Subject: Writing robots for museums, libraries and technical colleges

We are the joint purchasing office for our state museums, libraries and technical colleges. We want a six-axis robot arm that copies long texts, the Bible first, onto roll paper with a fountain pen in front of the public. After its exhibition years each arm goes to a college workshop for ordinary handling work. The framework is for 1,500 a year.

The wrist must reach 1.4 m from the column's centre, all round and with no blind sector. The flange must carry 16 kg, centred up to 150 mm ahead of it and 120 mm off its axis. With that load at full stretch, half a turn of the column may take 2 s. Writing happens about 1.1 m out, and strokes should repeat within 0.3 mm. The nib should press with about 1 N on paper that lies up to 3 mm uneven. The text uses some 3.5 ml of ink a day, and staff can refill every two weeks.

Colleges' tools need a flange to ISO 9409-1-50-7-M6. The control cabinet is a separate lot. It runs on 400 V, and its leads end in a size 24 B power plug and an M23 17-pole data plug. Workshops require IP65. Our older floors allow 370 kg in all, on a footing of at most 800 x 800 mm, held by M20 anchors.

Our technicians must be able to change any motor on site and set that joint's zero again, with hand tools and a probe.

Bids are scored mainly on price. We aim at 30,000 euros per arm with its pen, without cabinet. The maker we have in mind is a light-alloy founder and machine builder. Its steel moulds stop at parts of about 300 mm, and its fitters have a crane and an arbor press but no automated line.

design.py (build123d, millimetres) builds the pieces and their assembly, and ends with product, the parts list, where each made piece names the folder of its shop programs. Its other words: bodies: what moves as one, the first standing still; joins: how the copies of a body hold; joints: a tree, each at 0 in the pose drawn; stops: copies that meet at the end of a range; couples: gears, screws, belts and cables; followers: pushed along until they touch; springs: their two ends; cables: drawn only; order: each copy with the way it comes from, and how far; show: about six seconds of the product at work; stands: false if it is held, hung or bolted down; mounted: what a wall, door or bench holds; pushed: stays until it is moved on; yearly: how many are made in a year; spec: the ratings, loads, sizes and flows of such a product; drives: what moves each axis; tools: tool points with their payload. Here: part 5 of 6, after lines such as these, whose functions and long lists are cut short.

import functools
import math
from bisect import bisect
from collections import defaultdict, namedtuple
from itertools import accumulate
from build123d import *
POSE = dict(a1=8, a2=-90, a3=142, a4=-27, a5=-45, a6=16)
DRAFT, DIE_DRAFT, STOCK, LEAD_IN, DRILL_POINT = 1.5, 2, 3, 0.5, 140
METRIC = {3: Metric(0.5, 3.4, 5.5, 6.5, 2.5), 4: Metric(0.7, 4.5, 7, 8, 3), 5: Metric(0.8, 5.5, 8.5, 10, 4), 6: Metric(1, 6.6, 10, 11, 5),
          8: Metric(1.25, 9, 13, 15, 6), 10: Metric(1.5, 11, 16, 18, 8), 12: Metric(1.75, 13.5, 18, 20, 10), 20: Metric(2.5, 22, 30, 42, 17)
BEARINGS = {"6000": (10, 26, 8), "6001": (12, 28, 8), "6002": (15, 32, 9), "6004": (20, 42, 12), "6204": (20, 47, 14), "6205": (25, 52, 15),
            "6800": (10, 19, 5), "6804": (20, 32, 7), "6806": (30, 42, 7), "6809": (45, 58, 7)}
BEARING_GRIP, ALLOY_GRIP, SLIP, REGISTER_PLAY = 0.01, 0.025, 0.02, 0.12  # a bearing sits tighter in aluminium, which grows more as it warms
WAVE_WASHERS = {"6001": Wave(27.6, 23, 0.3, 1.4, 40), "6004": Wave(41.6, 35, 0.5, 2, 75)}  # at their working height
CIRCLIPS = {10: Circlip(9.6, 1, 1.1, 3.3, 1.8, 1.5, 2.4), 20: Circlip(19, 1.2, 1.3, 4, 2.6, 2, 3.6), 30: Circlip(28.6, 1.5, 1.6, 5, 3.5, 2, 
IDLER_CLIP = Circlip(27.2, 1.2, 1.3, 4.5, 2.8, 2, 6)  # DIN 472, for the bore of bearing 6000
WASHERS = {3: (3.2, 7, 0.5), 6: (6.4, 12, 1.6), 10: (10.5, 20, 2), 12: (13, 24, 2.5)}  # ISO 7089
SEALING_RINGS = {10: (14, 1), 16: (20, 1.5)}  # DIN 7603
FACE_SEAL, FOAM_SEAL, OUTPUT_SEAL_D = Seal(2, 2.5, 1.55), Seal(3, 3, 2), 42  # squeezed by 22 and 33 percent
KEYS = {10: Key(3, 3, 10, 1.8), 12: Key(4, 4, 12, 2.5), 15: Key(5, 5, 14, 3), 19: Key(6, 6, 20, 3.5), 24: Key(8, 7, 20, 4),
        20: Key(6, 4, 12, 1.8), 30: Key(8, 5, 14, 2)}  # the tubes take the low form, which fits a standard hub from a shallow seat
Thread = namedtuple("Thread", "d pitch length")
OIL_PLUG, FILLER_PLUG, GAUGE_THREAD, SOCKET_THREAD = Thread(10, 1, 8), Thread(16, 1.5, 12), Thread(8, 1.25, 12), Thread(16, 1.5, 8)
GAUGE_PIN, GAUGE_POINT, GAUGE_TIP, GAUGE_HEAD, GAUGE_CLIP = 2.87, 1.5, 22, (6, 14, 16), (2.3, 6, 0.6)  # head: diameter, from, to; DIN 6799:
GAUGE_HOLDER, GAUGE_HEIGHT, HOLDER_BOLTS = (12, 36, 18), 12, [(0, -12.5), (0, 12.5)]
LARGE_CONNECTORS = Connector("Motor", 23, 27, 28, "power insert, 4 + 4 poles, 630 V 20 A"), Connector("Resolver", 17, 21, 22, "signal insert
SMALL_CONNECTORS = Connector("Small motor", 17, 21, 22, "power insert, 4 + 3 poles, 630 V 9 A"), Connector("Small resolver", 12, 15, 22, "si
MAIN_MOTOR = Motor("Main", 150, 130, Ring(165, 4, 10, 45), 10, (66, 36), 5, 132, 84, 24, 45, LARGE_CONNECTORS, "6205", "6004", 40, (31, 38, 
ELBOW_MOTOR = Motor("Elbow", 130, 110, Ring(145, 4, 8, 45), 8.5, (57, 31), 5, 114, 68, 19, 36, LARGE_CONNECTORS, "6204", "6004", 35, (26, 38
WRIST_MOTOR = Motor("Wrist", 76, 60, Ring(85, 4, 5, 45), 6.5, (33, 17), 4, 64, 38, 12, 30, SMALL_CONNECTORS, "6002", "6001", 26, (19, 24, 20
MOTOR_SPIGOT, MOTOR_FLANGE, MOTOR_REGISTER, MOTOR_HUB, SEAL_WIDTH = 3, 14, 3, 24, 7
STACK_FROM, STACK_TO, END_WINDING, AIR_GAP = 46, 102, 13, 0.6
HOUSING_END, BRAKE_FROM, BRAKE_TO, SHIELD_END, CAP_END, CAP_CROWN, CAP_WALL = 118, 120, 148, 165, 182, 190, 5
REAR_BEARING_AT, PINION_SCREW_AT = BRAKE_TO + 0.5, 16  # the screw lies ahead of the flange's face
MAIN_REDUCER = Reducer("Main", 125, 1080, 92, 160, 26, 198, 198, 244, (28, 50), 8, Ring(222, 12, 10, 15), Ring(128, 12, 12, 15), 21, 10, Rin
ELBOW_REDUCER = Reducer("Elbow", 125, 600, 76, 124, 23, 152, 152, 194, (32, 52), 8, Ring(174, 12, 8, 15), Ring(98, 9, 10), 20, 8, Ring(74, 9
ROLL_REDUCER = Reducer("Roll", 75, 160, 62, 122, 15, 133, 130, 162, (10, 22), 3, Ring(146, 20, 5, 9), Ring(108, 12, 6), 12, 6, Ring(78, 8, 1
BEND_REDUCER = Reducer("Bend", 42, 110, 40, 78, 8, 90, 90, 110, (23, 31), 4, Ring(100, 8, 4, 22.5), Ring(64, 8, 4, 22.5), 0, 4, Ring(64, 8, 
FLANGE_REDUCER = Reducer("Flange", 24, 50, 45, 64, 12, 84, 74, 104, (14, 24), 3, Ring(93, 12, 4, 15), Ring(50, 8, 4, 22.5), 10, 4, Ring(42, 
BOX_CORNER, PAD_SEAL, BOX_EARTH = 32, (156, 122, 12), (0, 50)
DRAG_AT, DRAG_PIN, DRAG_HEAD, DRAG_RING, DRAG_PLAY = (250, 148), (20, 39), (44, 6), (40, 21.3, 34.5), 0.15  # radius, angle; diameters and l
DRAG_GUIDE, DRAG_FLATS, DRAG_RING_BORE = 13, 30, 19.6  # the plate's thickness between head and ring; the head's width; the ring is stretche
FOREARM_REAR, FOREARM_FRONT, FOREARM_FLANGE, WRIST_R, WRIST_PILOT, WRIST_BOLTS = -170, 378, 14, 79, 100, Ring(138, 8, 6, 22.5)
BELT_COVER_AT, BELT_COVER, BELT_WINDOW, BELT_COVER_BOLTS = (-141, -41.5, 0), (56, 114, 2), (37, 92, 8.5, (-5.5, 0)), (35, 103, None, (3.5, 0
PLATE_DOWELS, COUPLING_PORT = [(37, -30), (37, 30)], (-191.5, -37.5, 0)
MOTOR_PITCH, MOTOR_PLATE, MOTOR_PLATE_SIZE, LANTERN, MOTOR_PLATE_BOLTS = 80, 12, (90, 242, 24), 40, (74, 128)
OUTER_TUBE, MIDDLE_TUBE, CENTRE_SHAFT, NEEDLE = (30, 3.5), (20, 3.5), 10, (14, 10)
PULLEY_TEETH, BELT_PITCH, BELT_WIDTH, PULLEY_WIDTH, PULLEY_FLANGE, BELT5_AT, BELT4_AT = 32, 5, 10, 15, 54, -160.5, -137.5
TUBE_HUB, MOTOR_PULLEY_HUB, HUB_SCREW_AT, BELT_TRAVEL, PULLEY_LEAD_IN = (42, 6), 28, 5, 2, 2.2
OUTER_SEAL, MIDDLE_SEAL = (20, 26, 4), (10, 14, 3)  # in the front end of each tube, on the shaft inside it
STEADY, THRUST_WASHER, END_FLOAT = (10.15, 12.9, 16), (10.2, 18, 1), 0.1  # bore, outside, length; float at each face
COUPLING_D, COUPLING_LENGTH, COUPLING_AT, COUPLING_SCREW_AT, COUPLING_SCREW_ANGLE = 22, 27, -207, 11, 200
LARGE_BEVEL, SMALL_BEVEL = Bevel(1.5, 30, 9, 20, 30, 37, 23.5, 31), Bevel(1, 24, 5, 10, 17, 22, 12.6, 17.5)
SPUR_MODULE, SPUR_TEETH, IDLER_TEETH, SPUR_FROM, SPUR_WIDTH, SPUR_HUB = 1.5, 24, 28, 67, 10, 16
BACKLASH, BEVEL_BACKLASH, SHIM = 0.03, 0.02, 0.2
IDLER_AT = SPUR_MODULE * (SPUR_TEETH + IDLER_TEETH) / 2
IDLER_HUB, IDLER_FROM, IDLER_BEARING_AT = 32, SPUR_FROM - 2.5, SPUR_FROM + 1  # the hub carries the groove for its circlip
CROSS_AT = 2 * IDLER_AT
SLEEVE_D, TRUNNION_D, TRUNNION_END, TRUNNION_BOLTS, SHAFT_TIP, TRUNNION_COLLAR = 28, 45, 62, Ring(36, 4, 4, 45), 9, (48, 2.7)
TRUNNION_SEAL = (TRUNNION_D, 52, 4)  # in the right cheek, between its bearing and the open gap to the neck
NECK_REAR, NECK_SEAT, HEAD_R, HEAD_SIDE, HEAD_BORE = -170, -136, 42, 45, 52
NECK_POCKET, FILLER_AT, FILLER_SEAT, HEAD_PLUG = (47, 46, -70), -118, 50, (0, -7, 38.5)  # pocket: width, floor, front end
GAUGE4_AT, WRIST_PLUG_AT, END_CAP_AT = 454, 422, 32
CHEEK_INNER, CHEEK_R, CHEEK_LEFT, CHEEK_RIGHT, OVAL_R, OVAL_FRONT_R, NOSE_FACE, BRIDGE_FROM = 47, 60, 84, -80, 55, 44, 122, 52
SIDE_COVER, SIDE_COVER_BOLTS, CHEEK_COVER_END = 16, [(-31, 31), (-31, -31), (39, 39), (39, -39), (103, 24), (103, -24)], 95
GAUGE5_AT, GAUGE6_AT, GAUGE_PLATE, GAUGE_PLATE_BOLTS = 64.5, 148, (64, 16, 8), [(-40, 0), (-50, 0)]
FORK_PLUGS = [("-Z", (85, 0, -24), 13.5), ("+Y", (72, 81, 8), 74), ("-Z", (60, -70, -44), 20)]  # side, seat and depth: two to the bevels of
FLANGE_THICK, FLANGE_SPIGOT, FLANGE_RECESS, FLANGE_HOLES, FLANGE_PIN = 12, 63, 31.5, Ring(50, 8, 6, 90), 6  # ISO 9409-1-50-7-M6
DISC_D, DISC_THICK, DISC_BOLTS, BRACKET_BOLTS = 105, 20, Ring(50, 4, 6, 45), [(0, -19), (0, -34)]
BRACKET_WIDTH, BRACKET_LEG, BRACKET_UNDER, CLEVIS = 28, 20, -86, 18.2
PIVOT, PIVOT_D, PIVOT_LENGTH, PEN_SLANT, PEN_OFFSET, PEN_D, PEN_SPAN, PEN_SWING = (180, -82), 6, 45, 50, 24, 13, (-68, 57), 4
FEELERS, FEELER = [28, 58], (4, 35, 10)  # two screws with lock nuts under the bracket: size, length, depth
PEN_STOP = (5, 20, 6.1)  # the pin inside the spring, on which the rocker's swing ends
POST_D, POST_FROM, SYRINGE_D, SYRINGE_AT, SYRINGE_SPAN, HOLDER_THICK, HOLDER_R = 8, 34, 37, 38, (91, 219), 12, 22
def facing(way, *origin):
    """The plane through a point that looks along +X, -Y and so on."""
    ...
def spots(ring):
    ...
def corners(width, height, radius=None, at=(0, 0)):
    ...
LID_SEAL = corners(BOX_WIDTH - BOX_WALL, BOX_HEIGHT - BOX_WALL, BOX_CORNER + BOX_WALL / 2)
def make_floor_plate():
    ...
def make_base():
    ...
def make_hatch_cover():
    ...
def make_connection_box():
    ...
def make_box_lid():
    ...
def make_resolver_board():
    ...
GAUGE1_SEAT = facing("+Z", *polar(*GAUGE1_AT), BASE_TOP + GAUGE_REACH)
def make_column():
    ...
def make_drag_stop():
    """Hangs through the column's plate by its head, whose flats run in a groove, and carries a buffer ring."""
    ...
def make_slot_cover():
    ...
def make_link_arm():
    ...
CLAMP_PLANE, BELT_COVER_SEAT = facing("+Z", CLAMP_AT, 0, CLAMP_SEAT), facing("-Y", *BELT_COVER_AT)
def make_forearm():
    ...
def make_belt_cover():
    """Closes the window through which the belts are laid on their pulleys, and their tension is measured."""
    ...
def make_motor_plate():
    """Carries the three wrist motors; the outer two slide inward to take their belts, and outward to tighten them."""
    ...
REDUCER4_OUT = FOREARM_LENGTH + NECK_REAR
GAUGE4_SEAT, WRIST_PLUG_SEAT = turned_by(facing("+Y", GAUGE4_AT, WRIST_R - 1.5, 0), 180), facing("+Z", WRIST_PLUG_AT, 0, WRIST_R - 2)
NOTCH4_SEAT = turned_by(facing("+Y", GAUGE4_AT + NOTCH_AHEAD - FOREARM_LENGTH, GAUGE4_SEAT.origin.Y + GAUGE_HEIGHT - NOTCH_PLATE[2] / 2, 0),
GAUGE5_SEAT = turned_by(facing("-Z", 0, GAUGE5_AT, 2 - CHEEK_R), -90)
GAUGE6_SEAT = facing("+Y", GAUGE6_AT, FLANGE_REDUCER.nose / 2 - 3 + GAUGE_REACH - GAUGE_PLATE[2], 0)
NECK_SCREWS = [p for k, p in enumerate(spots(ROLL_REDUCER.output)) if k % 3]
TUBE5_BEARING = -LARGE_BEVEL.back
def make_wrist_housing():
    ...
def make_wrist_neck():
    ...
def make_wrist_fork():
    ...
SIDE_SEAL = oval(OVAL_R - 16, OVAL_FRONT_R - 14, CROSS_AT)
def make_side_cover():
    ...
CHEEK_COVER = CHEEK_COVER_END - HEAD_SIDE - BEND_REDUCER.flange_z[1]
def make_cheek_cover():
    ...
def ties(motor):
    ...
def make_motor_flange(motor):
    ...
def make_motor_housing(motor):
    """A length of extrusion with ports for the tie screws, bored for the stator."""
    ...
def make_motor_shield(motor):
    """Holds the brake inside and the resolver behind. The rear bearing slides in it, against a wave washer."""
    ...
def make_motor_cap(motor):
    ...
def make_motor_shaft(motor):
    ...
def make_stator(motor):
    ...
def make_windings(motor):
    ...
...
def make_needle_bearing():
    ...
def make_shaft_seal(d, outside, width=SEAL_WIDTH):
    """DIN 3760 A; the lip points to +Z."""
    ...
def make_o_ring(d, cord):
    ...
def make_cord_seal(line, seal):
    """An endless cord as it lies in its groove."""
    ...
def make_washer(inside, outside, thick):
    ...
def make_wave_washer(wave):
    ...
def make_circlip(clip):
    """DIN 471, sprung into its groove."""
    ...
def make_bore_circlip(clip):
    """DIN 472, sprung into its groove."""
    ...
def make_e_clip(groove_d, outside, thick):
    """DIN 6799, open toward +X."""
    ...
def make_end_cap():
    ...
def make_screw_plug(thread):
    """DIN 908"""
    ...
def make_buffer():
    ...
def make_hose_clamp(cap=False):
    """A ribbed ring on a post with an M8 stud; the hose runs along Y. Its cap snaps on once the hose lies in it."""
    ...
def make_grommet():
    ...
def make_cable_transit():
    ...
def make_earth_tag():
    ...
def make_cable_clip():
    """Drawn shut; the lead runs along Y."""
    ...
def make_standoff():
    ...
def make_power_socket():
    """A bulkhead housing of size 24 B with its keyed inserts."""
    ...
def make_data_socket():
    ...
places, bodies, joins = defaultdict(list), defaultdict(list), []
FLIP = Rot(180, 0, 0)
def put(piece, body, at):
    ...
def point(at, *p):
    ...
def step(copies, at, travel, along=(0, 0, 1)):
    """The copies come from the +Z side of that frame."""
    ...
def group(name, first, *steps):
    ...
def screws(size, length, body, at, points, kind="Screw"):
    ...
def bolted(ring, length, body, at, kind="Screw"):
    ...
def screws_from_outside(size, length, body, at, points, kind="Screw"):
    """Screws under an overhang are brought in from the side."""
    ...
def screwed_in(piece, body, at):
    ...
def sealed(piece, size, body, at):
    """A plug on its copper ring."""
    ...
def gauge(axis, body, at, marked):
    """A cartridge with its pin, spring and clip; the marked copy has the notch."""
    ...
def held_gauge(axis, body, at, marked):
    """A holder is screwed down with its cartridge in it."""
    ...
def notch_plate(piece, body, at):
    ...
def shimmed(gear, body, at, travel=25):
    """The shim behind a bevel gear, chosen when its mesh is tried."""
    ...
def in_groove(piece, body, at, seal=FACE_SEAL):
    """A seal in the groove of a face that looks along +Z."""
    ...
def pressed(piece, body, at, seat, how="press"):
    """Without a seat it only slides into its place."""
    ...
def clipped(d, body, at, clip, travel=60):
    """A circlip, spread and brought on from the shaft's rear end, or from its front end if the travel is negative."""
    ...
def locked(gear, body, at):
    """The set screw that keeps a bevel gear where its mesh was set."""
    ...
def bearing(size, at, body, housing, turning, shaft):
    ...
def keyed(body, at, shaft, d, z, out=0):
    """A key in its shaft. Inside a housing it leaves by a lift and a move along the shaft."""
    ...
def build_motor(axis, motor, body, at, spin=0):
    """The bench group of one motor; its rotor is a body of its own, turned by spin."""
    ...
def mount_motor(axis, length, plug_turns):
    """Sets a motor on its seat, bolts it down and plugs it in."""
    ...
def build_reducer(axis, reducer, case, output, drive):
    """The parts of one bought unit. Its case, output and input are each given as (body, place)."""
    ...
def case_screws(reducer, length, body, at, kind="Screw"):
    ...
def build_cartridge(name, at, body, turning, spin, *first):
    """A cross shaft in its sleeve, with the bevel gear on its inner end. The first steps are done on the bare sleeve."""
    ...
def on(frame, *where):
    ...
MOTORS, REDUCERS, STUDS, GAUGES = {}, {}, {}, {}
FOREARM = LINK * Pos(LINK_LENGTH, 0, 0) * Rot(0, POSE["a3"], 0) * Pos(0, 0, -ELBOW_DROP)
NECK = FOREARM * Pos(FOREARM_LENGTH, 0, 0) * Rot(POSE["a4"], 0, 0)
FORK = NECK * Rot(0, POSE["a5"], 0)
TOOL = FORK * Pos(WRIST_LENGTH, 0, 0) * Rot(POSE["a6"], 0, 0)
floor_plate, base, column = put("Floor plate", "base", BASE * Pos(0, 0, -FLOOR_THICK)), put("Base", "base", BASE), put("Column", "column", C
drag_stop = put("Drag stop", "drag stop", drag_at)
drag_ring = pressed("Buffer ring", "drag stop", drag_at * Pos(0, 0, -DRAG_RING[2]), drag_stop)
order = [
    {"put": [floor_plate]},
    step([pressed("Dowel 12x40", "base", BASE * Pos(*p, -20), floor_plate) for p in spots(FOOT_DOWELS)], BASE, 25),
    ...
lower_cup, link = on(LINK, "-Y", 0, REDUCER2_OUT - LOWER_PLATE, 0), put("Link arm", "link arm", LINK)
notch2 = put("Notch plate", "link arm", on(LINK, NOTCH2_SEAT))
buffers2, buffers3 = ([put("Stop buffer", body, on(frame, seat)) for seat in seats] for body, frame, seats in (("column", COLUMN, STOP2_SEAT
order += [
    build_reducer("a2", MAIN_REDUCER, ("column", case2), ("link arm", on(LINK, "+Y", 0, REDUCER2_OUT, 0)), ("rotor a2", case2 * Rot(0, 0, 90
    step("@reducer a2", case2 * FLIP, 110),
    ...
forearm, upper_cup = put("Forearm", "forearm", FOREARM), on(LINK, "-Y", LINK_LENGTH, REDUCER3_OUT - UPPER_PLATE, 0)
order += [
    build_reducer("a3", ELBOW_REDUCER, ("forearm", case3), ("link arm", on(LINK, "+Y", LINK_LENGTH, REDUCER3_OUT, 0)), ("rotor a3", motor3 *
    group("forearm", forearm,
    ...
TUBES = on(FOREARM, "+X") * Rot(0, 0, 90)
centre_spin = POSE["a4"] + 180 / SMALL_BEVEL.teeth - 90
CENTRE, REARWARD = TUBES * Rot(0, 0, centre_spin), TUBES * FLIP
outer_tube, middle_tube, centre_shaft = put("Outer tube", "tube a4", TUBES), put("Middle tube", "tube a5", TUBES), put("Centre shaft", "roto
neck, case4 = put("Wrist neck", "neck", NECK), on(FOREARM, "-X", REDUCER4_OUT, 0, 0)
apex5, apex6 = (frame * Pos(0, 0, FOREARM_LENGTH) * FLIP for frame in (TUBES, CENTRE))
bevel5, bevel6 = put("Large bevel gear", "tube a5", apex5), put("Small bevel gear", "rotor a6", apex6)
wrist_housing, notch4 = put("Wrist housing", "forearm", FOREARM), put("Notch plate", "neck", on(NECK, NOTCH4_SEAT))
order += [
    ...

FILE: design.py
    build_reducer("a4", ROLL_REDUCER, ("forearm", case4), ("neck", on(NECK, "-X", NECK_REAR, 0, 0)), ("tube a4", TUBES * Pos(0, 0, REDUCER4_OUT) * FLIP)),
    step("@reducer a4", TUBES, 80),
    case_screws(ROLL_REDUCER, 25, "forearm", case4, "Painted screw"),
    *held_gauge("a4", "forearm", on(FOREARM, GAUGE4_SEAT), notch4),
    *sealed("Painted oil plug", OIL_PLUG.d, "forearm", on(FOREARM, WRIST_PLUG_SEAT)),
    step(neck, TUBES, 20),
    *screws_from_outside(6, 45, "neck", on(NECK, "+X", NECK_SEAT, 0, 0), NECK_SCREWS, "Painted screw"),
    *sealed("Filler plug", FILLER_PLUG.d, "neck", on(NECK, "+Z", FILLER_AT, 0, FILLER_SEAT)),  # fills the neck, its bevels and reducer 5 when it is up, and drains them when it is down
    *sealed("Painted oil plug", OIL_PLUG.d, "neck", on(NECK, "+Z", *HEAD_PLUG)),
    *notch_plate(notch4, "neck", on(NECK, NOTCH4_SEAT)),
    group("middle tube", middle_tube,
          step(put("Steady bush", "tube a5", TUBES * Pos(0, 0, STEADY_AT)), TUBES, 430),
          screwed_in("Set screw M3x3", "tube a5", on(TUBES, "+Y", 0, STEADY[1] / 2 + 3, STEADY_AT)),
          step(pressed("Middle tube seal", "tube a5", TUBES * Pos(0, 0, MIDDLE_SPAN[1] - NEEDLE[1] - MIDDLE_SEAL[2]), middle_tube), TUBES, 18),
          step(pressed("Needle bearing", "tube a5", TUBES * Pos(0, 0, MIDDLE_SPAN[1] - NEEDLE[1]), middle_tube), TUBES, 15),
          clipped(MIDDLE_TUBE[0], "tube a5", TUBES, MIDDLE_CLIPS[2], -30),
          step(bearing("6804", on(NECK, "-X", TUBE5_BEARING, 0, 0), "neck", neck, "tube a5", None), TUBES, 30),
          shimmed(LARGE_BEVEL, "tube a5", apex5), keyed("tube a5", TUBES, middle_tube, MIDDLE_TUBE[0], MIDDLE_KEYS[1]), step(bevel5, TUBES, 25), locked(LARGE_BEVEL, "tube a5", apex5)),
    step("@middle tube", TUBES, 900),
    group("centre shaft", centre_shaft,
          step(put("Thrust washer", "rotor a6", CENTRE * Pos(0, 0, MIDDLE_SPAN[1] + END_FLOAT)), TUBES, 20),
          shimmed(SMALL_BEVEL, "rotor a6", apex6), keyed("rotor a6", CENTRE, centre_shaft, CENTRE_SHAFT, CENTRE_KEYS[1]), step(bevel6, TUBES, 20), locked(SMALL_BEVEL, "rotor a6", apex6)),
    step("@centre shaft", TUBES, 920),
    step(pressed("End cap", "neck", on(NECK, "+X", END_CAP_AT, 0, 0), neck), TUBES, 25)]

# ---------------------------------------------------------------- belts and wrist motors
motor_plate, plate_face = put("Motor plate", "forearm", FOREARM), REARWARD * Pos(0, 0, MOTOR_PLATE - FOREARM_REAR)
coupling_at, belt_cover = CENTRE * Pos(0, 0, COUPLING_AT), on(FOREARM, BELT_COVER_SEAT)
BELTS = {}
for axis, shaft, d, belt_at, key_at, side, clips, pulley, hub in (("a4", outer_tube, OUTER_TUBE[0], BELT4_AT, OUTER_KEYS[0], -1, OUTER_CLIPS, "Outer tube pulley", "Long motor pulley"),
                                                                 ("a5", middle_tube, MIDDLE_TUBE[0], BELT5_AT, MIDDLE_KEYS[0], 1, MIDDLE_CLIPS, "Middle tube pulley", "Motor pulley")):
    wheel, seat = put(pulley, f"tube {axis}", TUBES * Pos(0, 0, belt_at) * FLIP), TUBES * Pos(side * MOTOR_PITCH, 0, belt_at)
    belt = put("Timing belt", "forearm", TUBES * Pos(0, 0, belt_at) * Rot(0, 0, 90 - 90 * side))
    motor = build_motor(axis, WRIST_MOTOR, "forearm", plate_face * Pos(side * MOTOR_PITCH, 0, 0))
    BELTS[axis] = dict(belt=belt, wheel=wheel, pulley=put(hub, f"rotor {axis}", seat))
    motor["steps"] += [step(BELTS[axis]["pulley"], TUBES, 35), screwed_in("Set screw M4x6", f"rotor {axis}", on(seat, pulley_screw(belt_at, WRIST_MOTOR.shaft / 2 + 6)))]
    order += [clipped(d, f"tube {axis}", TUBES, clips[1], 80), keyed(f"tube {axis}", TUBES, shaft, d, key_at, out=-70),
              group(f"belt {axis}", wheel, {"put": [belt], "in_place": "wound"}),  # an endless belt, laid round its pulley
              step(f"@belt {axis}", REARWARD, 70), clipped(d, f"tube {axis}", TUBES, clips[0]), motor]
order += [
    step(put("Thrust washer", "rotor a6", CENTRE * Pos(0, 0, CENTRE_CLIPS[0][0])), REARWARD, 20),
    clipped(CENTRE_SHAFT, "rotor a6", CENTRE, CENTRE_CLIPS[0], 20),
    keyed("rotor a6", CENTRE, centre_shaft, CENTRE_SHAFT, CENTRE_KEYS[0]),
    group("motor plate", motor_plate, step(bearing("6804", on(FOREARM, "-X", FOREARM_REAR, 0, 0), "forearm", motor_plate, "tube a5", None), TUBES, 15)),
    step([pressed("Dowel 5x20", "forearm", on(FOREARM, "-X", FOREARM_REAR, 0, 0) * Pos(*p, -12), forearm) for p in PLATE_DOWELS], REARWARD, 15),
    step("@motor plate", REARWARD, 40),
    screws(6, 20, "forearm", on(FOREARM, "-X", FOREARM_REAR - MOTOR_PLATE + 6.5, 0, 0), corners(*MOTOR_PLATE_BOLTS)),
    step(put("Coupling", "rotor a6", coupling_at), REARWARD, 60),
    build_motor("a6", WRIST_MOTOR, "forearm", plate_face * Pos(0, 0, LANTERN), -centre_spin),
    *(part for axis in ("a4", "a5", "a6") for part in mount_motor(axis, 25, (90, 90))),
    step(put("Set screw M4x6", "rotor a6", on(coupling_at, coupling_screw(WRIST_MOTOR.shaft / 2 + 6))), on(coupling_at, coupling_screw(0)), 45),
    *sealed("Filler plug", FILLER_PLUG.d, "forearm", on(FOREARM, "-Y", *COUPLING_PORT)),
    step(put("Belt cover", "forearm", belt_cover), belt_cover, 10),
    screws(4, 10, "forearm", belt_cover * Pos(0, 0, BELT_COVER[2]), corners(*BELT_COVER_BOLTS))]

# ---------------------------------------------------------------- axes 5 and 6
fork, right_cheek = put("Wrist fork", "fork", FORK), on(FORK, "-Y")
cheek_bearing = right_cheek * Pos(0, 0, TRUNNION_END - 3 - BEARINGS["6809"][2])
case5, case6, idler_at = on(FORK, "+Y", 0, HEAD_SIDE, 0), on(FORK, "-X", REDUCER6_OUT, 0, 0), right_cheek * Pos(IDLER_AT, 0, 0)
input5 = on(NECK, "+Y", 0, HEAD_SIDE, 0) * Rot(0, 0, 180 / LARGE_BEVEL.teeth + 90 - POSE["a4"])
input6 = case6 * Rot(0, 0, POSE["a5"] - 180 / SMALL_BEVEL.teeth)
reducer5 = build_reducer("a5", BEND_REDUCER, ("fork", case5), ("neck", on(NECK, "+Y", 0, HEAD_SIDE, 0)), ("input a5", input5))
reducer6 = build_reducer("a6", FLANGE_REDUCER, ("fork", case6), ("flange", on(TOOL, "-X", -FLANGE_THICK, 0, 0)), ("input a6", input6))
wheel5_at, wheel6_at = input5 * Pos(0, 0, -HEAD_SIDE), input6 * Pos(0, 0, APEX6) * FLIP
wheel5, wheel6 = put("Large bevel gear", "input a5", wheel5_at), put("Small bevel gear", "input a6", wheel6_at)
reducer5["steps"] += [step(put(f"O-ring {HEAD_BORE}x{FACE_SEAL.cord}", "neck", case5 * Pos(0, 0, -FACE_SEAL.depth / 2)), case5 * FLIP, 30),
                      shimmed(LARGE_BEVEL, "input a5", wheel5_at), keyed("input a5", input5, REDUCERS["a5"]["input"], LARGE_BEVEL.bore, LARGE_KEY_AT - HEAD_SIDE), step(wheel5, case5 * FLIP, 25), locked(LARGE_BEVEL, "input a5", wheel5_at)]
reducer6["steps"] += [shimmed(SMALL_BEVEL, "input a6", wheel6_at), keyed("input a6", input6, REDUCERS["a6"]["input"], SMALL_BEVEL.bore, APEX6 - SMALL_KEY_AT), step(wheel6, case6, 20), locked(SMALL_BEVEL, "input a6", wheel6_at)]
# The cheek's bearing is pressed on the trunnion by its inner ring, and goes into the fork with it, under a drift that bears on its outer ring and on the trunnion
first_bevel, first_spur, first_cartridge = build_cartridge("trunnion", on(NECK, "-Y"), "neck", "first cross shaft", 0,
                                                           step(bearing("6809", cheek_bearing, "fork", fork, "neck", "Bearing sleeve-1"), right_cheek * FLIP, 40))
second_bevel, second_spur, second_cartridge = build_cartridge("cartridge", right_cheek * Pos(CROSS_AT, 0, 0), "fork", "second cross shaft", POSE["a5"])
idler_pin = pressed("Idler pin", "fork", idler_at, fork)
idler = put("Idler gear", "idler", idler_at * Rot(0, 0, (180 - POSE["a5"] * SPUR_TEETH) / IDLER_TEETH))
cheek, side_face = case5 * Pos(0, 0, BEND_REDUCER.flange_z[1]), on(FORK, "-Y", 0, CHEEK_RIGHT, 0)
gauge6, tool_face = on(FORK, GAUGE6_SEAT), on(TOOL, "-X")
tool_flange = put("Tool flange", "flange", tool_face)

order += [
    group("fork", fork, step(pressed("Trunnion seal", "fork", cheek_bearing * Pos(0, 0, -TRUNNION_SEAL[2] - LEAD_IN), fork), right_cheek, 40), step(idler_pin, right_cheek, 35)),
    step("@fork", FORK, 130, (1, 0, 0)),
    *first_cartridge,
    reducer5,
    step("@reducer a5", case5, 90),
    bolted(BEND_REDUCER.output, 45, "neck", on(NECK, "+Y", 0, HEAD_SIDE + BEND_REDUCER.length - BEND_REDUCER.output.size, 0)),
    step(put("Cheek cover", "fork", cheek), cheek, 25),
    bolted(BEND_REDUCER.bolts, 30, "fork", cheek * Pos(0, 0, CHEEK_COVER - 7), "Painted screw"),
    reducer6,
    step("@reducer a6", case6 * FLIP, 50),
    case_screws(FLANGE_REDUCER, 16, "fork", case6, "Painted screw"),
    *second_cartridge,
    group("idler", idler, step(bearing("6000", idler_at * Pos(0, 0, IDLER_BEARING_AT), "idler", idler, "fork", idler_pin), idler_at * FLIP, 15),
          step(put("Bore circlip 26", "idler", idler_at * Pos(0, 0, IDLER_BEARING_AT - IDLER_CLIP.thick)), idler_at * FLIP, 10)),
    step("@idler", right_cheek, 25),
    step([first_spur, second_spur], right_cheek, 25),
    *(clipped(SMALL_BEVEL.bore, body, at, SPUR_CLIP, -10) for body, at in (("first cross shaft", on(NECK, "-Y")), ("second cross shaft", right_cheek * Pos(CROSS_AT, 0, 0)))),
    group("side cover", put("Side cover", "fork", side_face), in_groove("Side cover seal", "fork", side_face * FLIP)),
    step("@side cover", side_face, 15),
    screws(4, 20, "fork", side_face * Pos(0, 0, SIDE_COVER - 5), SIDE_COVER_BOLTS, "Painted screw"),
    *(part for side, at, _ in FORK_PLUGS for part in sealed("Oil plug" if side == "+Y" else "Painted oil plug", OIL_PLUG.d, "fork", on(FORK, side, *at))),
    *held_gauge("a5", "fork", on(FORK, GAUGE5_SEAT), neck),
    step(tool_flange, tool_face * FLIP, 15),
    bolted(FLANGE_REDUCER.output, 16, "flange", on(TOOL, "+X", -5, 0, 0)),
    step(put("Gauge plate", "fork", gauge6), gauge6, 30),
    screws(4, 16, "fork", gauge6 * Pos(0, 0, GAUGE_PLATE[2]), GAUGE_PLATE_BOLTS),
    *gauge("a6", "fork", gauge6 * Pos(0, 0, GAUGE_PLATE[2]), tool_flange)]

# ---------------------------------------------------------------- pen tool
forward, rocker_at, tank = on(TOOL, "+X"), TOOL * ROCKER, TOOL * RESERVOIR
holder_at, syringe_at = tank * Pos(0, 0, HOLDER_AT), tank * Pos(SYRINGE_AT, 0, 0)
pen_at, spring_at = rocker_at * Pos(0, 0, PEN_OFFSET) * Rot(0, 90, 0), on(TOOL, SPRING_POCKET)
disc, bracket, rocker = put("Tool disc", "flange", TOOL), put("Pen bracket", "flange", TOOL), put("Pen rocker", "pen", rocker_at)
holder, spring, pivot = put("Reservoir holder", "flange", holder_at), put("Pen spring", "flange", spring_at), on(TOOL, "+Y", PIVOT[0], 0, PIVOT[1])
pen_stop = pressed("Dowel 5x20", "flange", spring_at * Pos(0, 0, -PEN_STOP[2]), bracket)
pen_screw, under_bracket = rocker_at * Pos(0, 0, PEN_OFFSET + PEN_D / 2 + 6), on(TOOL, "-Z", 0, 0, BRACKET_UNDER)
order += [
    step(pressed("Dowel 6x12", "flange", forward * Pos(0, FLANGE_HOLES.pcd / 2, -7), tool_flange), forward, 12),
    step(disc, forward, 15),
    bolted(DISC_BOLTS, 25, "flange", forward * Pos(0, 0, DISC_THICK - DISC_SEAT + 1.5)),
    group("bracket", bracket,
          step([put(f"Bright nut M{FEELER[0]}", "flange", under_bracket * Pos(x, 0, 0)) for x in FEELERS], under_bracket, 10),
          screws(*FEELER[:2], "flange", under_bracket * Pos(0, 0, FEELER[1] - FEELER[2]), [(x, 0) for x in FEELERS]),
          step(pen_stop, spring_at, 20),
          screws(3, 10, "flange", on(TOOL, STOP_LOCK) * Pos(0, 0, 10 + PEN_STOP[0] / 2 - STOP_LOCK_DEPTH - 1), [(0, 0)]),
          step(spring, spring_at, 25),
          step(rocker, rocker_at, 40),
          step(pressed(f"Dowel {PIVOT_D}x{PIVOT_LENGTH}", "flange", pivot * Pos(0, 0, -PIVOT_LENGTH / 2), bracket), pivot, 50)),
    step("@bracket", forward, 15),
    screws(5, 25, "flange", forward * Pos(0, 0, DISC_THICK + BRACKET_LEG - 5.5), BRACKET_BOLTS),
    step([put("Pen", "pen", pen_at), put("Nib", "pen", pen_at)], pen_at, 90),
    screwed_in("Set screw M4x6", "pen", pen_screw),
    step(pressed("Reservoir post", "flange", tank * Pos(DISC_THICK / 2, 0, 0), disc), tank, 25),
    group("reservoir", holder,
          step(syringe := put("Syringe", "flange", syringe_at), tank, 160),
          step(pressed("O-ring 36x2", "flange", syringe_at * Pos(0, 0, HOLDER_AT - 1), syringe), tank * FLIP, 140),  # keeps the barrel in when the wrist turns over
          step(pressed("Ink valve", "flange", syringe_at, syringe), tank * FLIP, 15),  # twisted onto a Luer lock
          step(pressed("Ink", "flange", syringe_at, syringe, "rests"), tank, 150),  # poured in
          step(pressed("Syringe stopper", "flange", syringe_at, syringe), tank, 45)),
    step("@reservoir", tank, 20),
    *(screws(4, 20, "flange", on(holder_at, side) * Pos(0, 0, POST_D / 2 + 20 - HOLDER_R), [(0, 0)], "Bright screw") for side in HOLDER_SIDES)]


def copies(name, piece):
    return [at * piece for at in places[name]]


if __name__ == "__main__":
    assembly = Compound(children=[
        *copies("Floor plate", make_floor_plate()),  # Floor plate
        *copies("Base", make_base()),  # Base
        *copies("Column", make_column()),  # Column
        *copies("Main reducer case", make_reducer_case(MAIN_REDUCER)),  # Main reducer case
        *copies("Main reducer bearing", make_reducer_race(MAIN_REDUCER)),  # Main reducer bearing
        *copies("Main reducer carrier", make_reducer_carrier(MAIN_REDUCER)),  # Main reducer carrier
        *copies("Main reducer disc", make_cycloid_disc(MAIN_REDUCER)),  # Main reducer disc
        *copies("Main reducer crankshaft", make_crankshaft(MAIN_REDUCER)),  # Main reducer crankshaft
        *copies("Main reducer input", make_input_pinion(*PINIONS["Main"])),  # Main reducer input
        *copies("Hose clamp", make_hose_clamp()),  # Hose clamp
        *copies("Hose clamp cap", make_hose_clamp(cap=True)),  # Hose clamp cap
        *copies("Drag stop", make_drag_stop()),  # Drag stop
        *copies("Buffer ring", make_washer(DRAG_RING_BORE, *DRAG_RING[:2])),  # Buffer ring
        *copies("Hatch cover", make_hatch_cover()),  # Hatch cover
        *copies("Grommet", make_grommet()),  # Grommet
        *copies("Cable transit", make_cable_transit()),  # Cable transit
        *copies("Connection box", make_connection_box()),  # Connection box
        *copies("Box seal", make_cord_seal(corners(*PAD_SEAL), FOAM_SEAL)),  # Box seal
        *copies("Earth tag", make_earth_tag()),  # Earth tag
        *copies("Box lid", make_box_lid()),  # Box lid
        *copies("Standoff", make_standoff()),  # Standoff
        *copies("Resolver board", make_resolver_board()),  # Resolver board
        *copies("Power socket", make_power_socket()),  # Power socket
        *copies("Data socket", make_data_socket()),  # Data socket
        *copies("Lid seal", make_cord_seal(LID_SEAL, FOAM_SEAL)),  # Lid seal
        *copies("Oil plug", make_screw_plug(OIL_PLUG)),  # Oil plug
        *copies("Main motor flange", make_motor_flange(MAIN_MOTOR)),  # Main motor flange
        *copies("Main motor housing", make_motor_housing(MAIN_MOTOR)),  # Main motor housing
        *copies("Main motor shield", make_motor_shield(MAIN_MOTOR)),  # Main motor shield
        *copies("Main motor shaft", make_motor_shaft(MAIN_MOTOR)),  # Main motor shaft
        *copies("Main motor stator", make_stator(MAIN_MOTOR)),  # Main motor stator
        *copies("Main motor rotor", make_rotor(MAIN_MOTOR)),  # Main motor rotor
        *copies("Main motor windings", make_windings(MAIN_MOTOR)),  # Main motor windings
        *copies("Main motor brake", make_brake_body(MAIN_MOTOR)),  # Main motor brake
        *copies("Main motor brake disc", make_brake_disc(MAIN_MOTOR)),  # Main motor brake disc
        *copies("Resolver stator", make_resolver_stator()),  # Resolver stator
        *copies("Resolver rotor", make_resolver_rotor()),  # Resolver rotor
        *copies("Main motor cap", make_motor_cap(MAIN_MOTOR)),  # Main motor cap
        *copies("Motor socket", make_motor_socket(LARGE_CONNECTORS[0])),  # Motor socket
        *copies("Motor plug", make_motor_plug(LARGE_CONNECTORS[0])),  # Motor plug
        *copies("Resolver socket", make_motor_socket(LARGE_CONNECTORS[1])),  # Resolver socket
        *copies("Resolver plug", make_motor_plug(LARGE_CONNECTORS[1])),  # Resolver plug
        *copies("Small motor socket", make_motor_socket(SMALL_CONNECTORS[0])),  # Small motor socket
        *copies("Small motor plug", make_motor_plug(SMALL_CONNECTORS[0])),  # Small motor plug
        *copies("Small resolver socket", make_motor_socket(SMALL_CONNECTORS[1])),  # Small resolver socket
        *copies("Small resolver plug", make_motor_plug(SMALL_CONNECTORS[1])),  # Small resolver plug
        *copies("Slot cover", make_slot_cover()),  # Slot cover
        *copies("Gauge cartridge", make_gauge_cartridge()),  # Gauge cartridge
        *copies("Gauge spring", make_gauge_spring()),  # Gauge spring
        *copies("Gauge pin", make_gauge_pin()),  # Gauge pin
        *copies("Gauge clip", make_e_clip(*GAUGE_CLIP)),  # Gauge clip
        *copies("Gauge holder", make_gauge_holder()),  # Gauge holder
        *copies("Notch plate", make_notch_plate()),  # Notch plate
        *copies("Link arm", make_link_arm()),  # Link arm
        *copies("Cable clip", make_cable_clip()),  # Cable clip
        *copies("Stop buffer", make_buffer()),  # Stop buffer
        *copies("Forearm", make_forearm()),  # Forearm
        *copies("Elbow reducer case", make_reducer_case(ELBOW_REDUCER)),  # Elbow reducer case
        *copies("Elbow reducer bearing", make_reducer_race(ELBOW_REDUCER)),  # Elbow reducer bearing
        *copies("Elbow reducer carrier", make_reducer_carrier(ELBOW_REDUCER)),  # Elbow reducer carrier
        *copies("Elbow reducer disc", make_cycloid_disc(ELBOW_REDUCER)),  # Elbow reducer disc
        *copies("Elbow reducer crankshaft", make_crankshaft(ELBOW_REDUCER)),  # Elbow reducer crankshaft
        *copies("Elbow reducer input", make_input_pinion(*PINIONS["Elbow"])),  # Elbow reducer input
        *copies("Elbow motor flange", make_motor_flange(ELBOW_MOTOR)),  # Elbow motor flange
        *copies("Elbow motor housing", make_motor_housing(ELBOW_MOTOR)),  # Elbow motor housing
        *copies("Elbow motor shield", make_motor_shield(ELBOW_MOTOR)),  # Elbow motor shield
        *copies("Elbow motor shaft", make_motor_shaft(ELBOW_MOTOR)),  # Elbow motor shaft
        *copies("Elbow motor stator", make_stator(ELBOW_MOTOR)),  # Elbow motor stator
        *copies("Elbow motor rotor", make_rotor(ELBOW_MOTOR)),  # Elbow motor rotor
        *copies("Elbow motor windings", make_windings(ELBOW_MOTOR)),  # Elbow motor windings
        *copies("Elbow motor brake", make_brake_body(ELBOW_MOTOR)),  # Elbow motor brake
        *copies("Elbow motor brake disc", make_brake_disc(ELBOW_MOTOR)),  # Elbow motor brake disc
        *copies("Elbow motor cap", make_motor_cap(ELBOW_MOTOR)),  # Elbow motor cap
        *copies("Outer tube", make_outer_tube()),  # Outer tube
        *copies("Middle tube", make_middle_tube()),  # Middle tube
        *copies("Centre shaft", make_centre_shaft()),  # Centre shaft
        *copies("Outer tube seal", make_shaft_seal(*OUTER_SEAL)),  # Outer tube seal
        *copies("Middle tube seal", make_shaft_seal(*MIDDLE_SEAL)),  # Middle tube seal
        *copies("Wrist neck", make_wrist_neck()),  # Wrist neck
        *copies("Large bevel gear", make_bevel_gear(LARGE_BEVEL)),  # Large bevel gear
        *copies("Small bevel gear", make_bevel_gear(SMALL_BEVEL)),  # Small bevel gear
        *copies("Shim 10", make_washer(SMALL_BEVEL.bore + 0.05, SMALL_BEVEL.nose, SHIM)),  # Shim 10
        *copies("Shim 20", make_washer(LARGE_BEVEL.bore + 0.05, LARGE_BEVEL.nose, SHIM)),  # Shim 20
        *copies("Wrist housing", make_wrist_housing()),  # Wrist housing
        *copies("Roll reducer case", make_reducer_case(ROLL_REDUCER)),  # Roll reducer case
        *copies("Roll reducer bearing", make_reducer_race(ROLL_REDUCER)),  # Roll reducer bearing
        *copies("Roll reducer carrier", make_reducer_carrier(ROLL_REDUCER)),  # Roll reducer carrier
        *copies("Roll reducer disc", make_cycloid_disc(ROLL_REDUCER)),  # Roll reducer disc
        *copies("Roll reducer input", make_roll_input()),  # Roll reducer input
        *copies("Painted oil plug", make_screw_plug(OIL_PLUG)),  # Painted oil plug
        *copies("Filler plug", make_screw_plug(FILLER_PLUG)),  # Filler plug
        *copies("Steady bush", make_steady_bush()),  # Steady bush
        *copies("Needle bearing", make_needle_bearing()),  # Needle bearing
        *copies("Thrust washer", make_washer(*THRUST_WASHER)),  # Thrust washer
        *copies("End cap", make_end_cap()),  # End cap
        *copies("Motor plate", make_motor_plate()),  # Motor plate
        *copies("Belt cover", make_belt_cover()),  # Belt cover
        *copies("Outer tube pulley", make_tube_pulley(OUTER_TUBE[0], TUBE_HUB[1])),  # Outer tube pulley
        *copies("Timing belt", make_belt()),  # Timing belt
        *copies("Wrist motor flange", make_motor_flange(WRIST_MOTOR)),  # Wrist motor flange
        *copies("Wrist motor housing", make_motor_housing(WRIST_MOTOR)),  # Wrist motor housing
        *copies("Wrist motor shield", make_motor_shield(WRIST_MOTOR)),  # Wrist motor shield
        *copies("Wrist motor shaft", make_motor_shaft(WRIST_MOTOR)),  # Wrist motor shaft
        *copies("Wrist motor stator", make_stator(WRIST_MOTOR)),  # Wrist motor stator
        *copies("Wrist motor rotor", make_rotor(WRIST_MOTOR)),  # Wrist motor rotor
        *copies("Wrist motor windings", make_windings(WRIST_MOTOR)),  # Wrist motor windings
        *copies("Wrist motor brake", make_brake_body(WRIST_MOTOR)),  # Wrist motor brake
        *copies("Wrist motor brake disc", make_brake_disc(WRIST_MOTOR)),  # Wrist motor brake disc
        *copies("Wrist motor cap", make_motor_cap(WRIST_MOTOR)),  # Wrist motor cap
        *copies("Long motor pulley", make_motor_pulley(BELT4_AT)),  # Long motor pulley
        *copies("Middle tube pulley", make_tube_pulley(MIDDLE_TUBE[0])),  # Middle tube pulley
        *copies("Motor pulley", make_motor_pulley(BELT5_AT)),  # Motor pulley
        *copies("Coupling", make_coupling()),  # Coupling
        *copies("Wrist fork", make_wrist_fork()),  # Wrist fork
        *copies("Bend reducer case", make_reducer_case(BEND_REDUCER)),  # Bend reducer case
        *copies("Bend reducer bearing", make_reducer_race(BEND_REDUCER)),  # Bend reducer bearing
        *copies("Bend reducer carrier", make_reducer_carrier(BEND_REDUCER)),  # Bend reducer carrier
        *copies("Bend reducer disc", make_cycloid_disc(BEND_REDUCER)),  # Bend reducer disc
        *copies("Bend reducer input", make_bend_input()),  # Bend reducer input
        *copies("Flange reducer case", make_reducer_case(FLANGE_REDUCER)),  # Flange reducer case
        *copies("Flange reducer bearing", make_reducer_race(FLANGE_REDUCER)),  # Flange reducer bearing
        *copies("Flange reducer carrier", make_reducer_carrier(FLANGE_REDUCER)),  # Flange reducer carrier
        *copies("Flange reducer disc", make_cycloid_disc(FLANGE_REDUCER)),  # Flange reducer disc
        *copies("Flange reducer input", make_flange_input()),  # Flange reducer input
        *copies("Bearing sleeve", make_bearing_sleeve()),  # Bearing sleeve
        *copies("Cross shaft", make_cross_shaft()),  # Cross shaft
        *copies("Spur gear", make_spur_gear()),  # Spur gear
        *copies("Idler pin", make_idler_pin()),  # Idler pin
        *copies("Idler gear", make_idler_gear()),  # Idler gear
        *copies("Tool flange", make_tool_flange()),  # Tool flange
        *copies("Cheek cover", make_cheek_cover()),  # Cheek cover
        *copies("Side cover", make_side_cover()),  # Side cover
        *copies("Trunnion seal", make_shaft_seal(*TRUNNION_SEAL)),  # Trunnion seal
        *copies("Side cover seal", make_cord_seal(SIDE_SEAL, FACE_SEAL)),  # Side cover seal
        *copies("Gauge plate", make_gauge_plate()),  # Gauge plate
        *copies("Tool disc", make_tool_disc()),  # Tool disc
        *copies("Pen bracket", make_pen_bracket()),  # Pen bracket
        *copies("Pen rocker", make_pen_rocker()),  # Pen rocker
        *copies("Reservoir holder", make_reservoir_holder()),  # Reservoir holder
        *copies("Pen spring", make_pen_spring()),  # Pen spring
        *copies("Pen", make_pen()),  # Pen
        *copies("Nib", make_nib()),  # Nib
        *copies("Reservoir post", make_reservoir_post()),  # Reservoir post
        *copies("Syringe", make_syringe()),  # Syringe
        *copies("Ink valve", make_ink_valve()),  # Ink valve
        *copies("Ink", make_ink()),  # Ink
        *copies("Syringe stopper", make_syringe_stopper()),  # Syringe stopper
        *copies("Bearing 6000 inner ring", make_bearing_ring("6000", outer=False)),  # Bearing 6000 inner ring
        *copies("Bearing 6000 outer ring", make_bearing_ring("6000", outer=True)),  # Bearing 6000 outer ring
        *copies("Bearing 6001 inner ring", make_bearing_ring("6001", outer=False)),  # Bearing 6001 inner ring
        *copies("Bearing 6001 outer ring", make_bearing_ring("6001", outer=True)),  # Bearing 6001 outer ring
        *copies("Bearing 6002 inner ring", make_bearing_ring("6002", outer=False)),  # Bearing 6002 inner ring
        *copies("Bearing 6002 outer ring", make_bearing_ring("6002", outer=True)),  # Bearing 6002 outer ring
        *copies("Bearing 6004 inner ring", make_bearing_ring("6004", outer=False)),  # Bearing 6004 inner ring
        *copies("Bearing 6004 outer ring", make_bearing_ring("6004", outer=True)),  # Bearing 6004 outer ring
        *copies("Bearing 6204 inner ring", make_bearing_ring("6204", outer=False)),  # Bearing 6204 inner ring
        *copies("Bearing 6204 outer ring", make_bearing_ring("6204", outer=True)),  # Bearing 6204 outer ring
        *copies("Bearing 6205 inner ring", make_bearing_ring("6205", outer=False)),  # Bearing 6205 inner ring
        *copies("Bearing 6205 outer ring", make_bearing_ring("6205", outer=True)),  # Bearing 6205 outer ring
        *copies("Bearing 6800 inner ring", make_bearing_ring("6800", outer=False)),  # Bearing 6800 inner ring
        *copies("Bearing 6800 outer ring", make_bearing_ring("6800", outer=True)),  # Bearing 6800 outer ring
        *copies("Bearing 6804 inner ring", make_bearing_ring("6804", outer=False)),  # Bearing 6804 inner ring
        *copies("Bearing 6804 outer ring", make_bearing_ring("6804", outer=True)),  # Bearing 6804 outer ring
        *copies("Bearing 6806 inner ring", make_bearing_ring("6806", outer=False)),  # Bearing 6806 inner ring
        *copies("Bearing 6806 outer ring", make_bearing_ring("6806", outer=True)),  # Bearing 6806 outer ring
        *copies("Bearing 6809 inner ring", make_bearing_ring("6809", outer=False)),  # Bearing 6809 inner ring
        *copies("Bearing 6809 outer ring", make_bearing_ring("6809", outer=True)),  # Bearing 6809 outer ring
        *copies("Bright screw M4x20", make_screw(4, 20)),  # Bright screw M4x20
        *copies("Circlip 10", make_circlip(CIRCLIPS[10])),  # Circlip 10
        *copies("Circlip 20", make_circlip(CIRCLIPS[20])),  # Circlip 20
        *copies("Circlip 30", make_circlip(CIRCLIPS[30])),  # Circlip 30
        *copies("Bore circlip 26", make_bore_circlip(IDLER_CLIP)),  # Bore circlip 26
        *copies("Bright nut M4", make_nut(4)),  # Bright nut M4
        *copies("Screw M4x35", make_screw(4, 35)),  # Screw M4x35
        *copies("Screw M3x10", make_screw(3, 10)),  # Screw M3x10
        *copies("Dowel 5x20", make_dowel(5, 20)),  # Dowel 5x20
        *copies("Dowel 6x12", make_dowel(6, 12)),  # Dowel 6x12
        *copies("Dowel 6x45", make_dowel(6, 45)),  # Dowel 6x45
        *copies("Dowel 12x40", make_dowel(12, 40)),  # Dowel 12x40
        *copies("Key 3x3x10", make_key(KEYS[10])),  # Key 3x3x10
        *copies("Key 4x4x12", make_key(KEYS[12])),  # Key 4x4x12
        *copies("Key 5x5x14", make_key(KEYS[15])),  # Key 5x5x14
        *copies("Key 6x4x12", make_key(KEYS[20])),  # Key 6x4x12
        *copies("Key 6x6x20", make_key(KEYS[19])),  # Key 6x6x20
        *copies("Key 8x5x14", make_key(KEYS[30])),  # Key 8x5x14
        *copies("Key 8x7x20", make_key(KEYS[24])),  # Key 8x7x20

        *copies("Nut M4", make_nut(4)),  # Nut M4
        *copies("Nut M5", make_nut(5)),  # Nut M5
        *copies("Nylon washer M3", make_washer(*WASHERS[3])),  # Nylon washer M3
        *copies("O-ring 36x2", make_o_ring(36, 2)),  # O-ring 36x2
        *copies("O-ring 40x2", make_o_ring(40, 2)),  # O-ring 40x2
        *copies("O-ring 52x2", make_o_ring(52, 2)),  # O-ring 52x2
        *copies("O-ring 69x3", make_o_ring(69, 3)),  # O-ring 69x3
        *copies("O-ring 85x3", make_o_ring(85, 3)),  # O-ring 85x3
        *copies("O-ring 125x3", make_o_ring(125, 3)),  # O-ring 125x3
        *copies("O-ring 138x2", make_o_ring(138, 2)),  # O-ring 138x2
        *copies("O-ring 147x3", make_o_ring(147, 3)),  # O-ring 147x3
        *copies("O-ring 193x3", make_o_ring(193, 3)),  # O-ring 193x3
        *copies("Painted screw M4x12", make_screw(4, 12)),  # Painted screw M4x12
        *copies("Painted screw M4x16", make_screw(4, 16)),  # Painted screw M4x16
        *copies("Painted screw M4x20", make_screw(4, 20)),  # Painted screw M4x20
        *copies("Painted screw M4x30", make_screw(4, 30)),  # Painted screw M4x30
        *copies("Painted screw M5x25", make_screw(5, 25)),  # Painted screw M5x25
        *copies("Painted screw M6x25", make_screw(6, 25)),  # Painted screw M6x25
        *copies("Painted screw M8x10", make_screw(8, 10)),  # Painted screw M8x10
        *copies("Painted screw M5x8", make_screw(5, 8)),  # Painted screw M5x8
        *copies("Painted screw M6x45", make_screw(6, 45)),  # Painted screw M6x45
        *copies("Screw M3x6", make_screw(3, 6)),  # Screw M3x6
        *copies("Screw M3x8", make_screw(3, 8)),  # Screw M3x8
        *copies("Screw M3x12", make_screw(3, 12)),  # Screw M3x12
        *copies("Screw M3x20", make_screw(3, 20)),  # Screw M3x20
        *copies("Screw M4x10", make_screw(4, 10)),  # Screw M4x10
        *copies("Screw M4x16", make_screw(4, 16)),  # Screw M4x16
        *copies("Screw M4x25", make_screw(4, 25)),  # Screw M4x25
        *copies("Screw M4x45", make_screw(4, 45)),  # Screw M4x45
        *copies("Screw M5x20", make_screw(5, 20)),  # Screw M5x20
        *copies("Screw M5x25", make_screw(5, 25)),  # Screw M5x25
        *copies("Screw M6x12", make_screw(6, 12)),  # Screw M6x12
        *copies("Screw M6x20", make_screw(6, 20)),  # Screw M6x20
        *copies("Screw M6x25", make_screw(6, 25)),  # Screw M6x25
        *copies("Screw M8x25", make_screw(8, 25)),  # Screw M8x25
        *copies("Screw M8x30", make_screw(8, 30)),  # Screw M8x30
        *copies("Screw M8x35", make_screw(8, 35)),  # Screw M8x35
        *copies("Screw M10x30", make_screw(10, 30)),  # Screw M10x30
        *copies("Screw M10x35", make_screw(10, 35)),  # Screw M10x35
        *copies("Screw M10x40", make_screw(10, 40)),  # Screw M10x40
        *copies("Screw M12x40", make_screw(12, 40)),  # Screw M12x40
        *copies("Screw M20x50", make_screw(20, 50)),  # Screw M20x50
        *copies("Sealing ring M10", make_washer(10.2, *SEALING_RINGS[10])),  # Sealing ring M10
        *copies("Sealing ring M16", make_washer(16.2, *SEALING_RINGS[16])),  # Sealing ring M16
        *copies("Set screw M3x3", make_set_screw(3, 3)),  # Set screw M3x3
        *copies("Set screw M4x6", make_set_screw(4, 6)),  # Set screw M4x6
        *copies("Shaft seal 15x26", make_shaft_seal(15, 26)),  # Shaft seal 15x26
        *copies("Shaft seal 20x35", make_shaft_seal(20, 35)),  # Shaft seal 20x35
        *copies("Shaft seal 25x40", make_shaft_seal(25, 40)),  # Shaft seal 25x40
        *copies("Shaft seal 30x47", make_shaft_seal(30, 47)),  # Shaft seal 30x47
        *copies("Tie rod M4x185", make_tie_rod(4)),  # Tie rod M4x185
        *copies("Tie rod M5x185", make_tie_rod(5)),  # Tie rod M5x185
        *copies("Washer M6", make_washer(*WASHERS[6])),  # Washer M6
        *copies("Washer M10", make_washer(*WASHERS[10])),  # Washer M10
        *copies("Washer M12", make_washer(*WASHERS[12])),  # Washer M12
        *copies("Wave washer 6001", make_wave_washer(WAVE_WASHERS["6001"])),  # Wave washer 6001
        *copies("Wave washer 6004", make_wave_washer(WAVE_WASHERS["6004"])),  # Wave washer 6004
    ])


# ================================================================ the product
ORANGE, BLACK, WROUGHT = "#e8641b paint", "black paint", "aluminium 6061-T6"
CAST_ALLOY = "aluminium A356"  # the castings are aged to T6 before they are machined
# All screws get medium thread locker, and faces without a drawn seal get flange sealant
# Ball bearings are the sealed 2RS kind; reducers 1 to 3 run in oil, the wrist's reducers and gears in fluid grease; neither is drawn
pieces = {}


def made(material, finish, *names):
    pieces.update({name: {"folder": name.lower().replace(" ", "_"), "material": material, "finish": finish} for name in names})


def bought(name, what, material, grams, finish=None, **more):
    pieces[name] = {"bought": what, "material": material, "grams": round(grams, 1), "finish": finish or material, **more}


def thread(size, male=True, start=0, at=Plane.XY):
    """A thread that runs down from a height over the plane."""
    return {"male": male, "d": size.d, "pitch": size.pitch, "from": point(at.location, 0, 0, start), "to": point(at.location, 0, 0, start - size.length)}


def tapped(ring, top, depth):
    return [thread(Thread(ring.size, METRIC[ring.size].pitch, depth), False, top, facing("+Z", *p, 0)) for p in spots(ring)]


made("mild steel S235", BLACK, "Floor plate", "Hatch cover")
made("mild steel S235", ORANGE, "Slot cover", "Belt cover", "Notch plate")
made(CAST_ALLOY, BLACK, "Base", "Connection box")
made(CAST_ALLOY, ORANGE, "Column", "Link arm", "Forearm", "Motor plate", "Wrist housing", "Wrist neck", "Wrist fork", "Side cover", "Cheek cover")
made("aluminium 5052-H32", BLACK, "Box lid")
made("FR4", "green plastic", "Resolver board")
made("hardened shaft steel", "steel", "Outer tube", "Middle tube", "Centre shaft")
made("case-hardening steel 16MnCr5", "steel", "Spur gear", "Idler gear")
made("alloy steel 42CrMo4", "steel", "Idler pin", "Cross shaft", "Bearing sleeve")
made("alloy steel 42CrMo4", "blackened steel", "Tool flange", "Reservoir post", "Drag stop")
made("phosphor bronze", "bronze", "Steady bush")
made("stainless steel 303", "stainless steel", "Gauge cartridge")
made("stainless steel 304", "stainless steel", "Gauge plate", "Gauge pin", "Gauge spring", "Pen spring")
made(WROUGHT, "aluminium", "Gauge holder")
made(WROUGHT, "black anodised", "Tool disc", "Pen bracket", "Pen rocker")
made("acrylic", "clear", "Reservoir holder")
pieces["Gauge cartridge"]["threads"] = [thread(GAUGE_THREAD._replace(length=GAUGE_THREAD.length - 2 * GAUGE_THREAD.pitch), start=-2 * GAUGE_THREAD.pitch)]

for motor, stator, windings, rotor, brake, disc in ((MAIN_MOTOR, 2650, 1400, 2000, 1600, 250), (ELBOW_MOTOR, 2150, 1100, 1200, 1100, 190), (WRIST_MOTOR, 670, 270, 330, 230, 70)):  # grams
    kind = f"{motor.name} motor"
    made(CAST_ALLOY, BLACK, f"{kind} flange", f"{kind} shield", f"{kind} cap")
    pieces[f"{kind} flange"]["threads"] = [thread(Thread(motor.tie_size, METRIC[motor.tie_size].pitch, MOTOR_FLANGE), False, MOTOR_FLANGE, facing("+Z", *p, 0)) for p in ties(motor)]
    made("aluminium 6063-T6", BLACK, f"{kind} housing")
    made("steel C45", "steel", f"{kind} shaft")
    unit = f"frameless servo motor {motor.stator} x {STACK_TO - STACK_FROM}, {motor.torque} N m, 400 V, with thermistor"
    bought(f"{kind} stator", unit, "steel", stator)
    bought(f"{kind} windings", unit, "copper", windings)
    bought(f"{kind} rotor", unit, "steel", rotor)
    unit = f"power-off holding brake for servo motors, {motor.holding} N m, 24 V, bore {motor.steps[3]}, {motor.brake} x {BRAKE_TO - BRAKE_FROM}"
    bought(f"{kind} brake", unit, "steel", brake, threads=tapped(motor.brake_bolts, BRAKE_TO, 13))
    bought(f"{kind} brake disc", unit, "steel", disc)
for name, seat, length in (("Column", GAUGE1_SEAT, GAUGE_THREAD.length), ("Gauge holder", HOLDER_FACE, GAUGE_HOLDER[0]), ("Gauge plate", Plane.XY.offset(GAUGE_PLATE[2]), GAUGE_PLATE[2])):
    pieces[name]["threads"] = [thread(GAUGE_THREAD._replace(length=length), False, at=seat)]
pieces["Gauge clip"] = {"bought": f"DIN6799 {GAUGE_CLIP[0]}"}
for part, grams in (("stator", 75), ("rotor", 28)):
    bought(f"Resolver {part}", "frameless resolver size 15, 2 poles, 7 V 10 kHz", "steel", grams)

for reducer in (MAIN_REDUCER, ELBOW_REDUCER, ROLL_REDUCER, BEND_REDUCER, FLANGE_REDUCER):
    unit = f"cycloidal reducer {reducer.flange} x {reducer.length}, {reducer.ratio}:1, {reducer.torque} N m, sealed, with main bearings"
    shares = dict(case=0.33, bearing=0.02, carrier=0.35, disc=0.095, crankshaft=0.023, input=0.02) if spur_stage(reducer) else dict(case=0.29, bearing=0.013, carrier=0.33, disc=0.14, input=0.07)
    for part, share in shares.items():
        bought(f"{reducer.name} reducer {part}", unit, "steel", 1000 * reducer.kg * share, ORANGE if part == "case" else "steel")
    if reducer.thread:
        pieces[f"{reducer.name} reducer carrier"]["threads"] = tapped(reducer.output, reducer.thread, reducer.thread)
for name, (reducer, motor, gap, sleeve) in PINIONS.items():
    pieces[f"{name} reducer input"]["threads"] = [thread(Thread(4, METRIC[4].pitch, (sleeve - motor.shaft) / 2), False, at=facing("+Y", 0, sleeve / 2, reducer.length + gap - PINION_SCREW_AT))]

for name, gear, grams in (("Large bevel gear", LARGE_BEVEL, 100), ("Small bevel gear", SMALL_BEVEL, 19)):
    bought(f"Shim {gear.bore}", f"shim ring {gear.bore} x {gear.nose} x {SHIM}, steel, from a set in steps of 0.05", "steel", 0.01 * gear.bore)
    bought(name, f"mitre gear, module {gear.module}, {gear.teeth} teeth, case-hardened steel, lapped in pairs, bore {gear.bore} with keyway", "steel", grams,
           threads=[thread(Thread(3, METRIC[3].pitch, (gear.hub - gear.bore - SLIP) / 2), False, at=facing("+Y", 0, gear.hub / 2, gear.screw_at))])
for name, seat, kind, grams in (("Outer tube pulley", OUTER_TUBE[0], "flanged", 160), ("Middle tube pulley", MIDDLE_TUBE[0], "flanged", 190), ("Motor pulley", WRIST_MOTOR.shaft, "with hub", 245), ("Long motor pulley", WRIST_MOTOR.shaft, "with long hub", 335)):
    bought(name, f"timing pulley T5, {PULLEY_TEETH} teeth, {BELT_WIDTH} mm belt, {kind}, bore {seat} with keyway", "steel", grams)
for name, belt_at in (("Motor pulley", BELT5_AT), ("Long motor pulley", BELT4_AT)):
    pieces[name]["threads"] = [thread(Thread(4, METRIC[4].pitch, (MOTOR_PULLEY_HUB - WRIST_MOTOR.shaft) / 2), False, at=pulley_screw(belt_at, MOTOR_PULLEY_HUB / 2))]
bought("Timing belt", f"timing belt T5, {BELT_WIDTH} wide, endless, {PULLEY_TEETH * BELT_PITCH + 2 * MOTOR_PITCH} long", "rubber", 7, "black rubber", flexible=True)
bought("Coupling", f"rigid sleeve coupling, bores {WRIST_MOTOR.shaft} and {CENTRE_SHAFT} with keyways and one set screw", "steel", 60,
       threads=[thread(Thread(4, METRIC[4].pitch, (COUPLING_D - WRIST_MOTOR.shaft) / 2), False, at=coupling_screw(COUPLING_D / 2))])
for name, size, grams in (("Outer tube seal", OUTER_SEAL, 1.8), ("Middle tube seal", MIDDLE_SEAL, 0.5), ("Trunnion seal", TRUNNION_SEAL, 3.8)):
    bought(name, "rotary shaft seal {} x {} x {}, single lip, nbr".format(*size), "rubber", grams, "black rubber")
bought("Needle bearing", "drawn cup needle bearing HK1010, 10 x 14 x 10", "steel", 4)
bought("Thrust washer", "thrust washer {:g} x {:g} x {:g}, sintered bronze".format(*THRUST_WASHER), "sintered bronze", 1.2, "bronze")
bought("End cap", f"sealing end cap {HEAD_BORE} x {SEAL_WIDTH}, nbr", "rubber", 9, ORANGE)
for d, grams in ((10, 0.34), (20, 1.3), (30, 3.3)):
    bought(f"Circlip {d}", f"shaft circlip DIN 471 {d} x {CIRCLIPS[d].thick}, groove {CIRCLIPS[d].groove} x {CIRCLIPS[d].slot}", "spring steel", grams, "blackened steel", flexible=True)
bought("Bore circlip 26", f"bore circlip DIN 472 26 x {IDLER_CLIP.thick}, groove {IDLER_CLIP.groove} x {IDLER_CLIP.slot}", "spring steel", 1.6, "blackened steel", flexible=True)
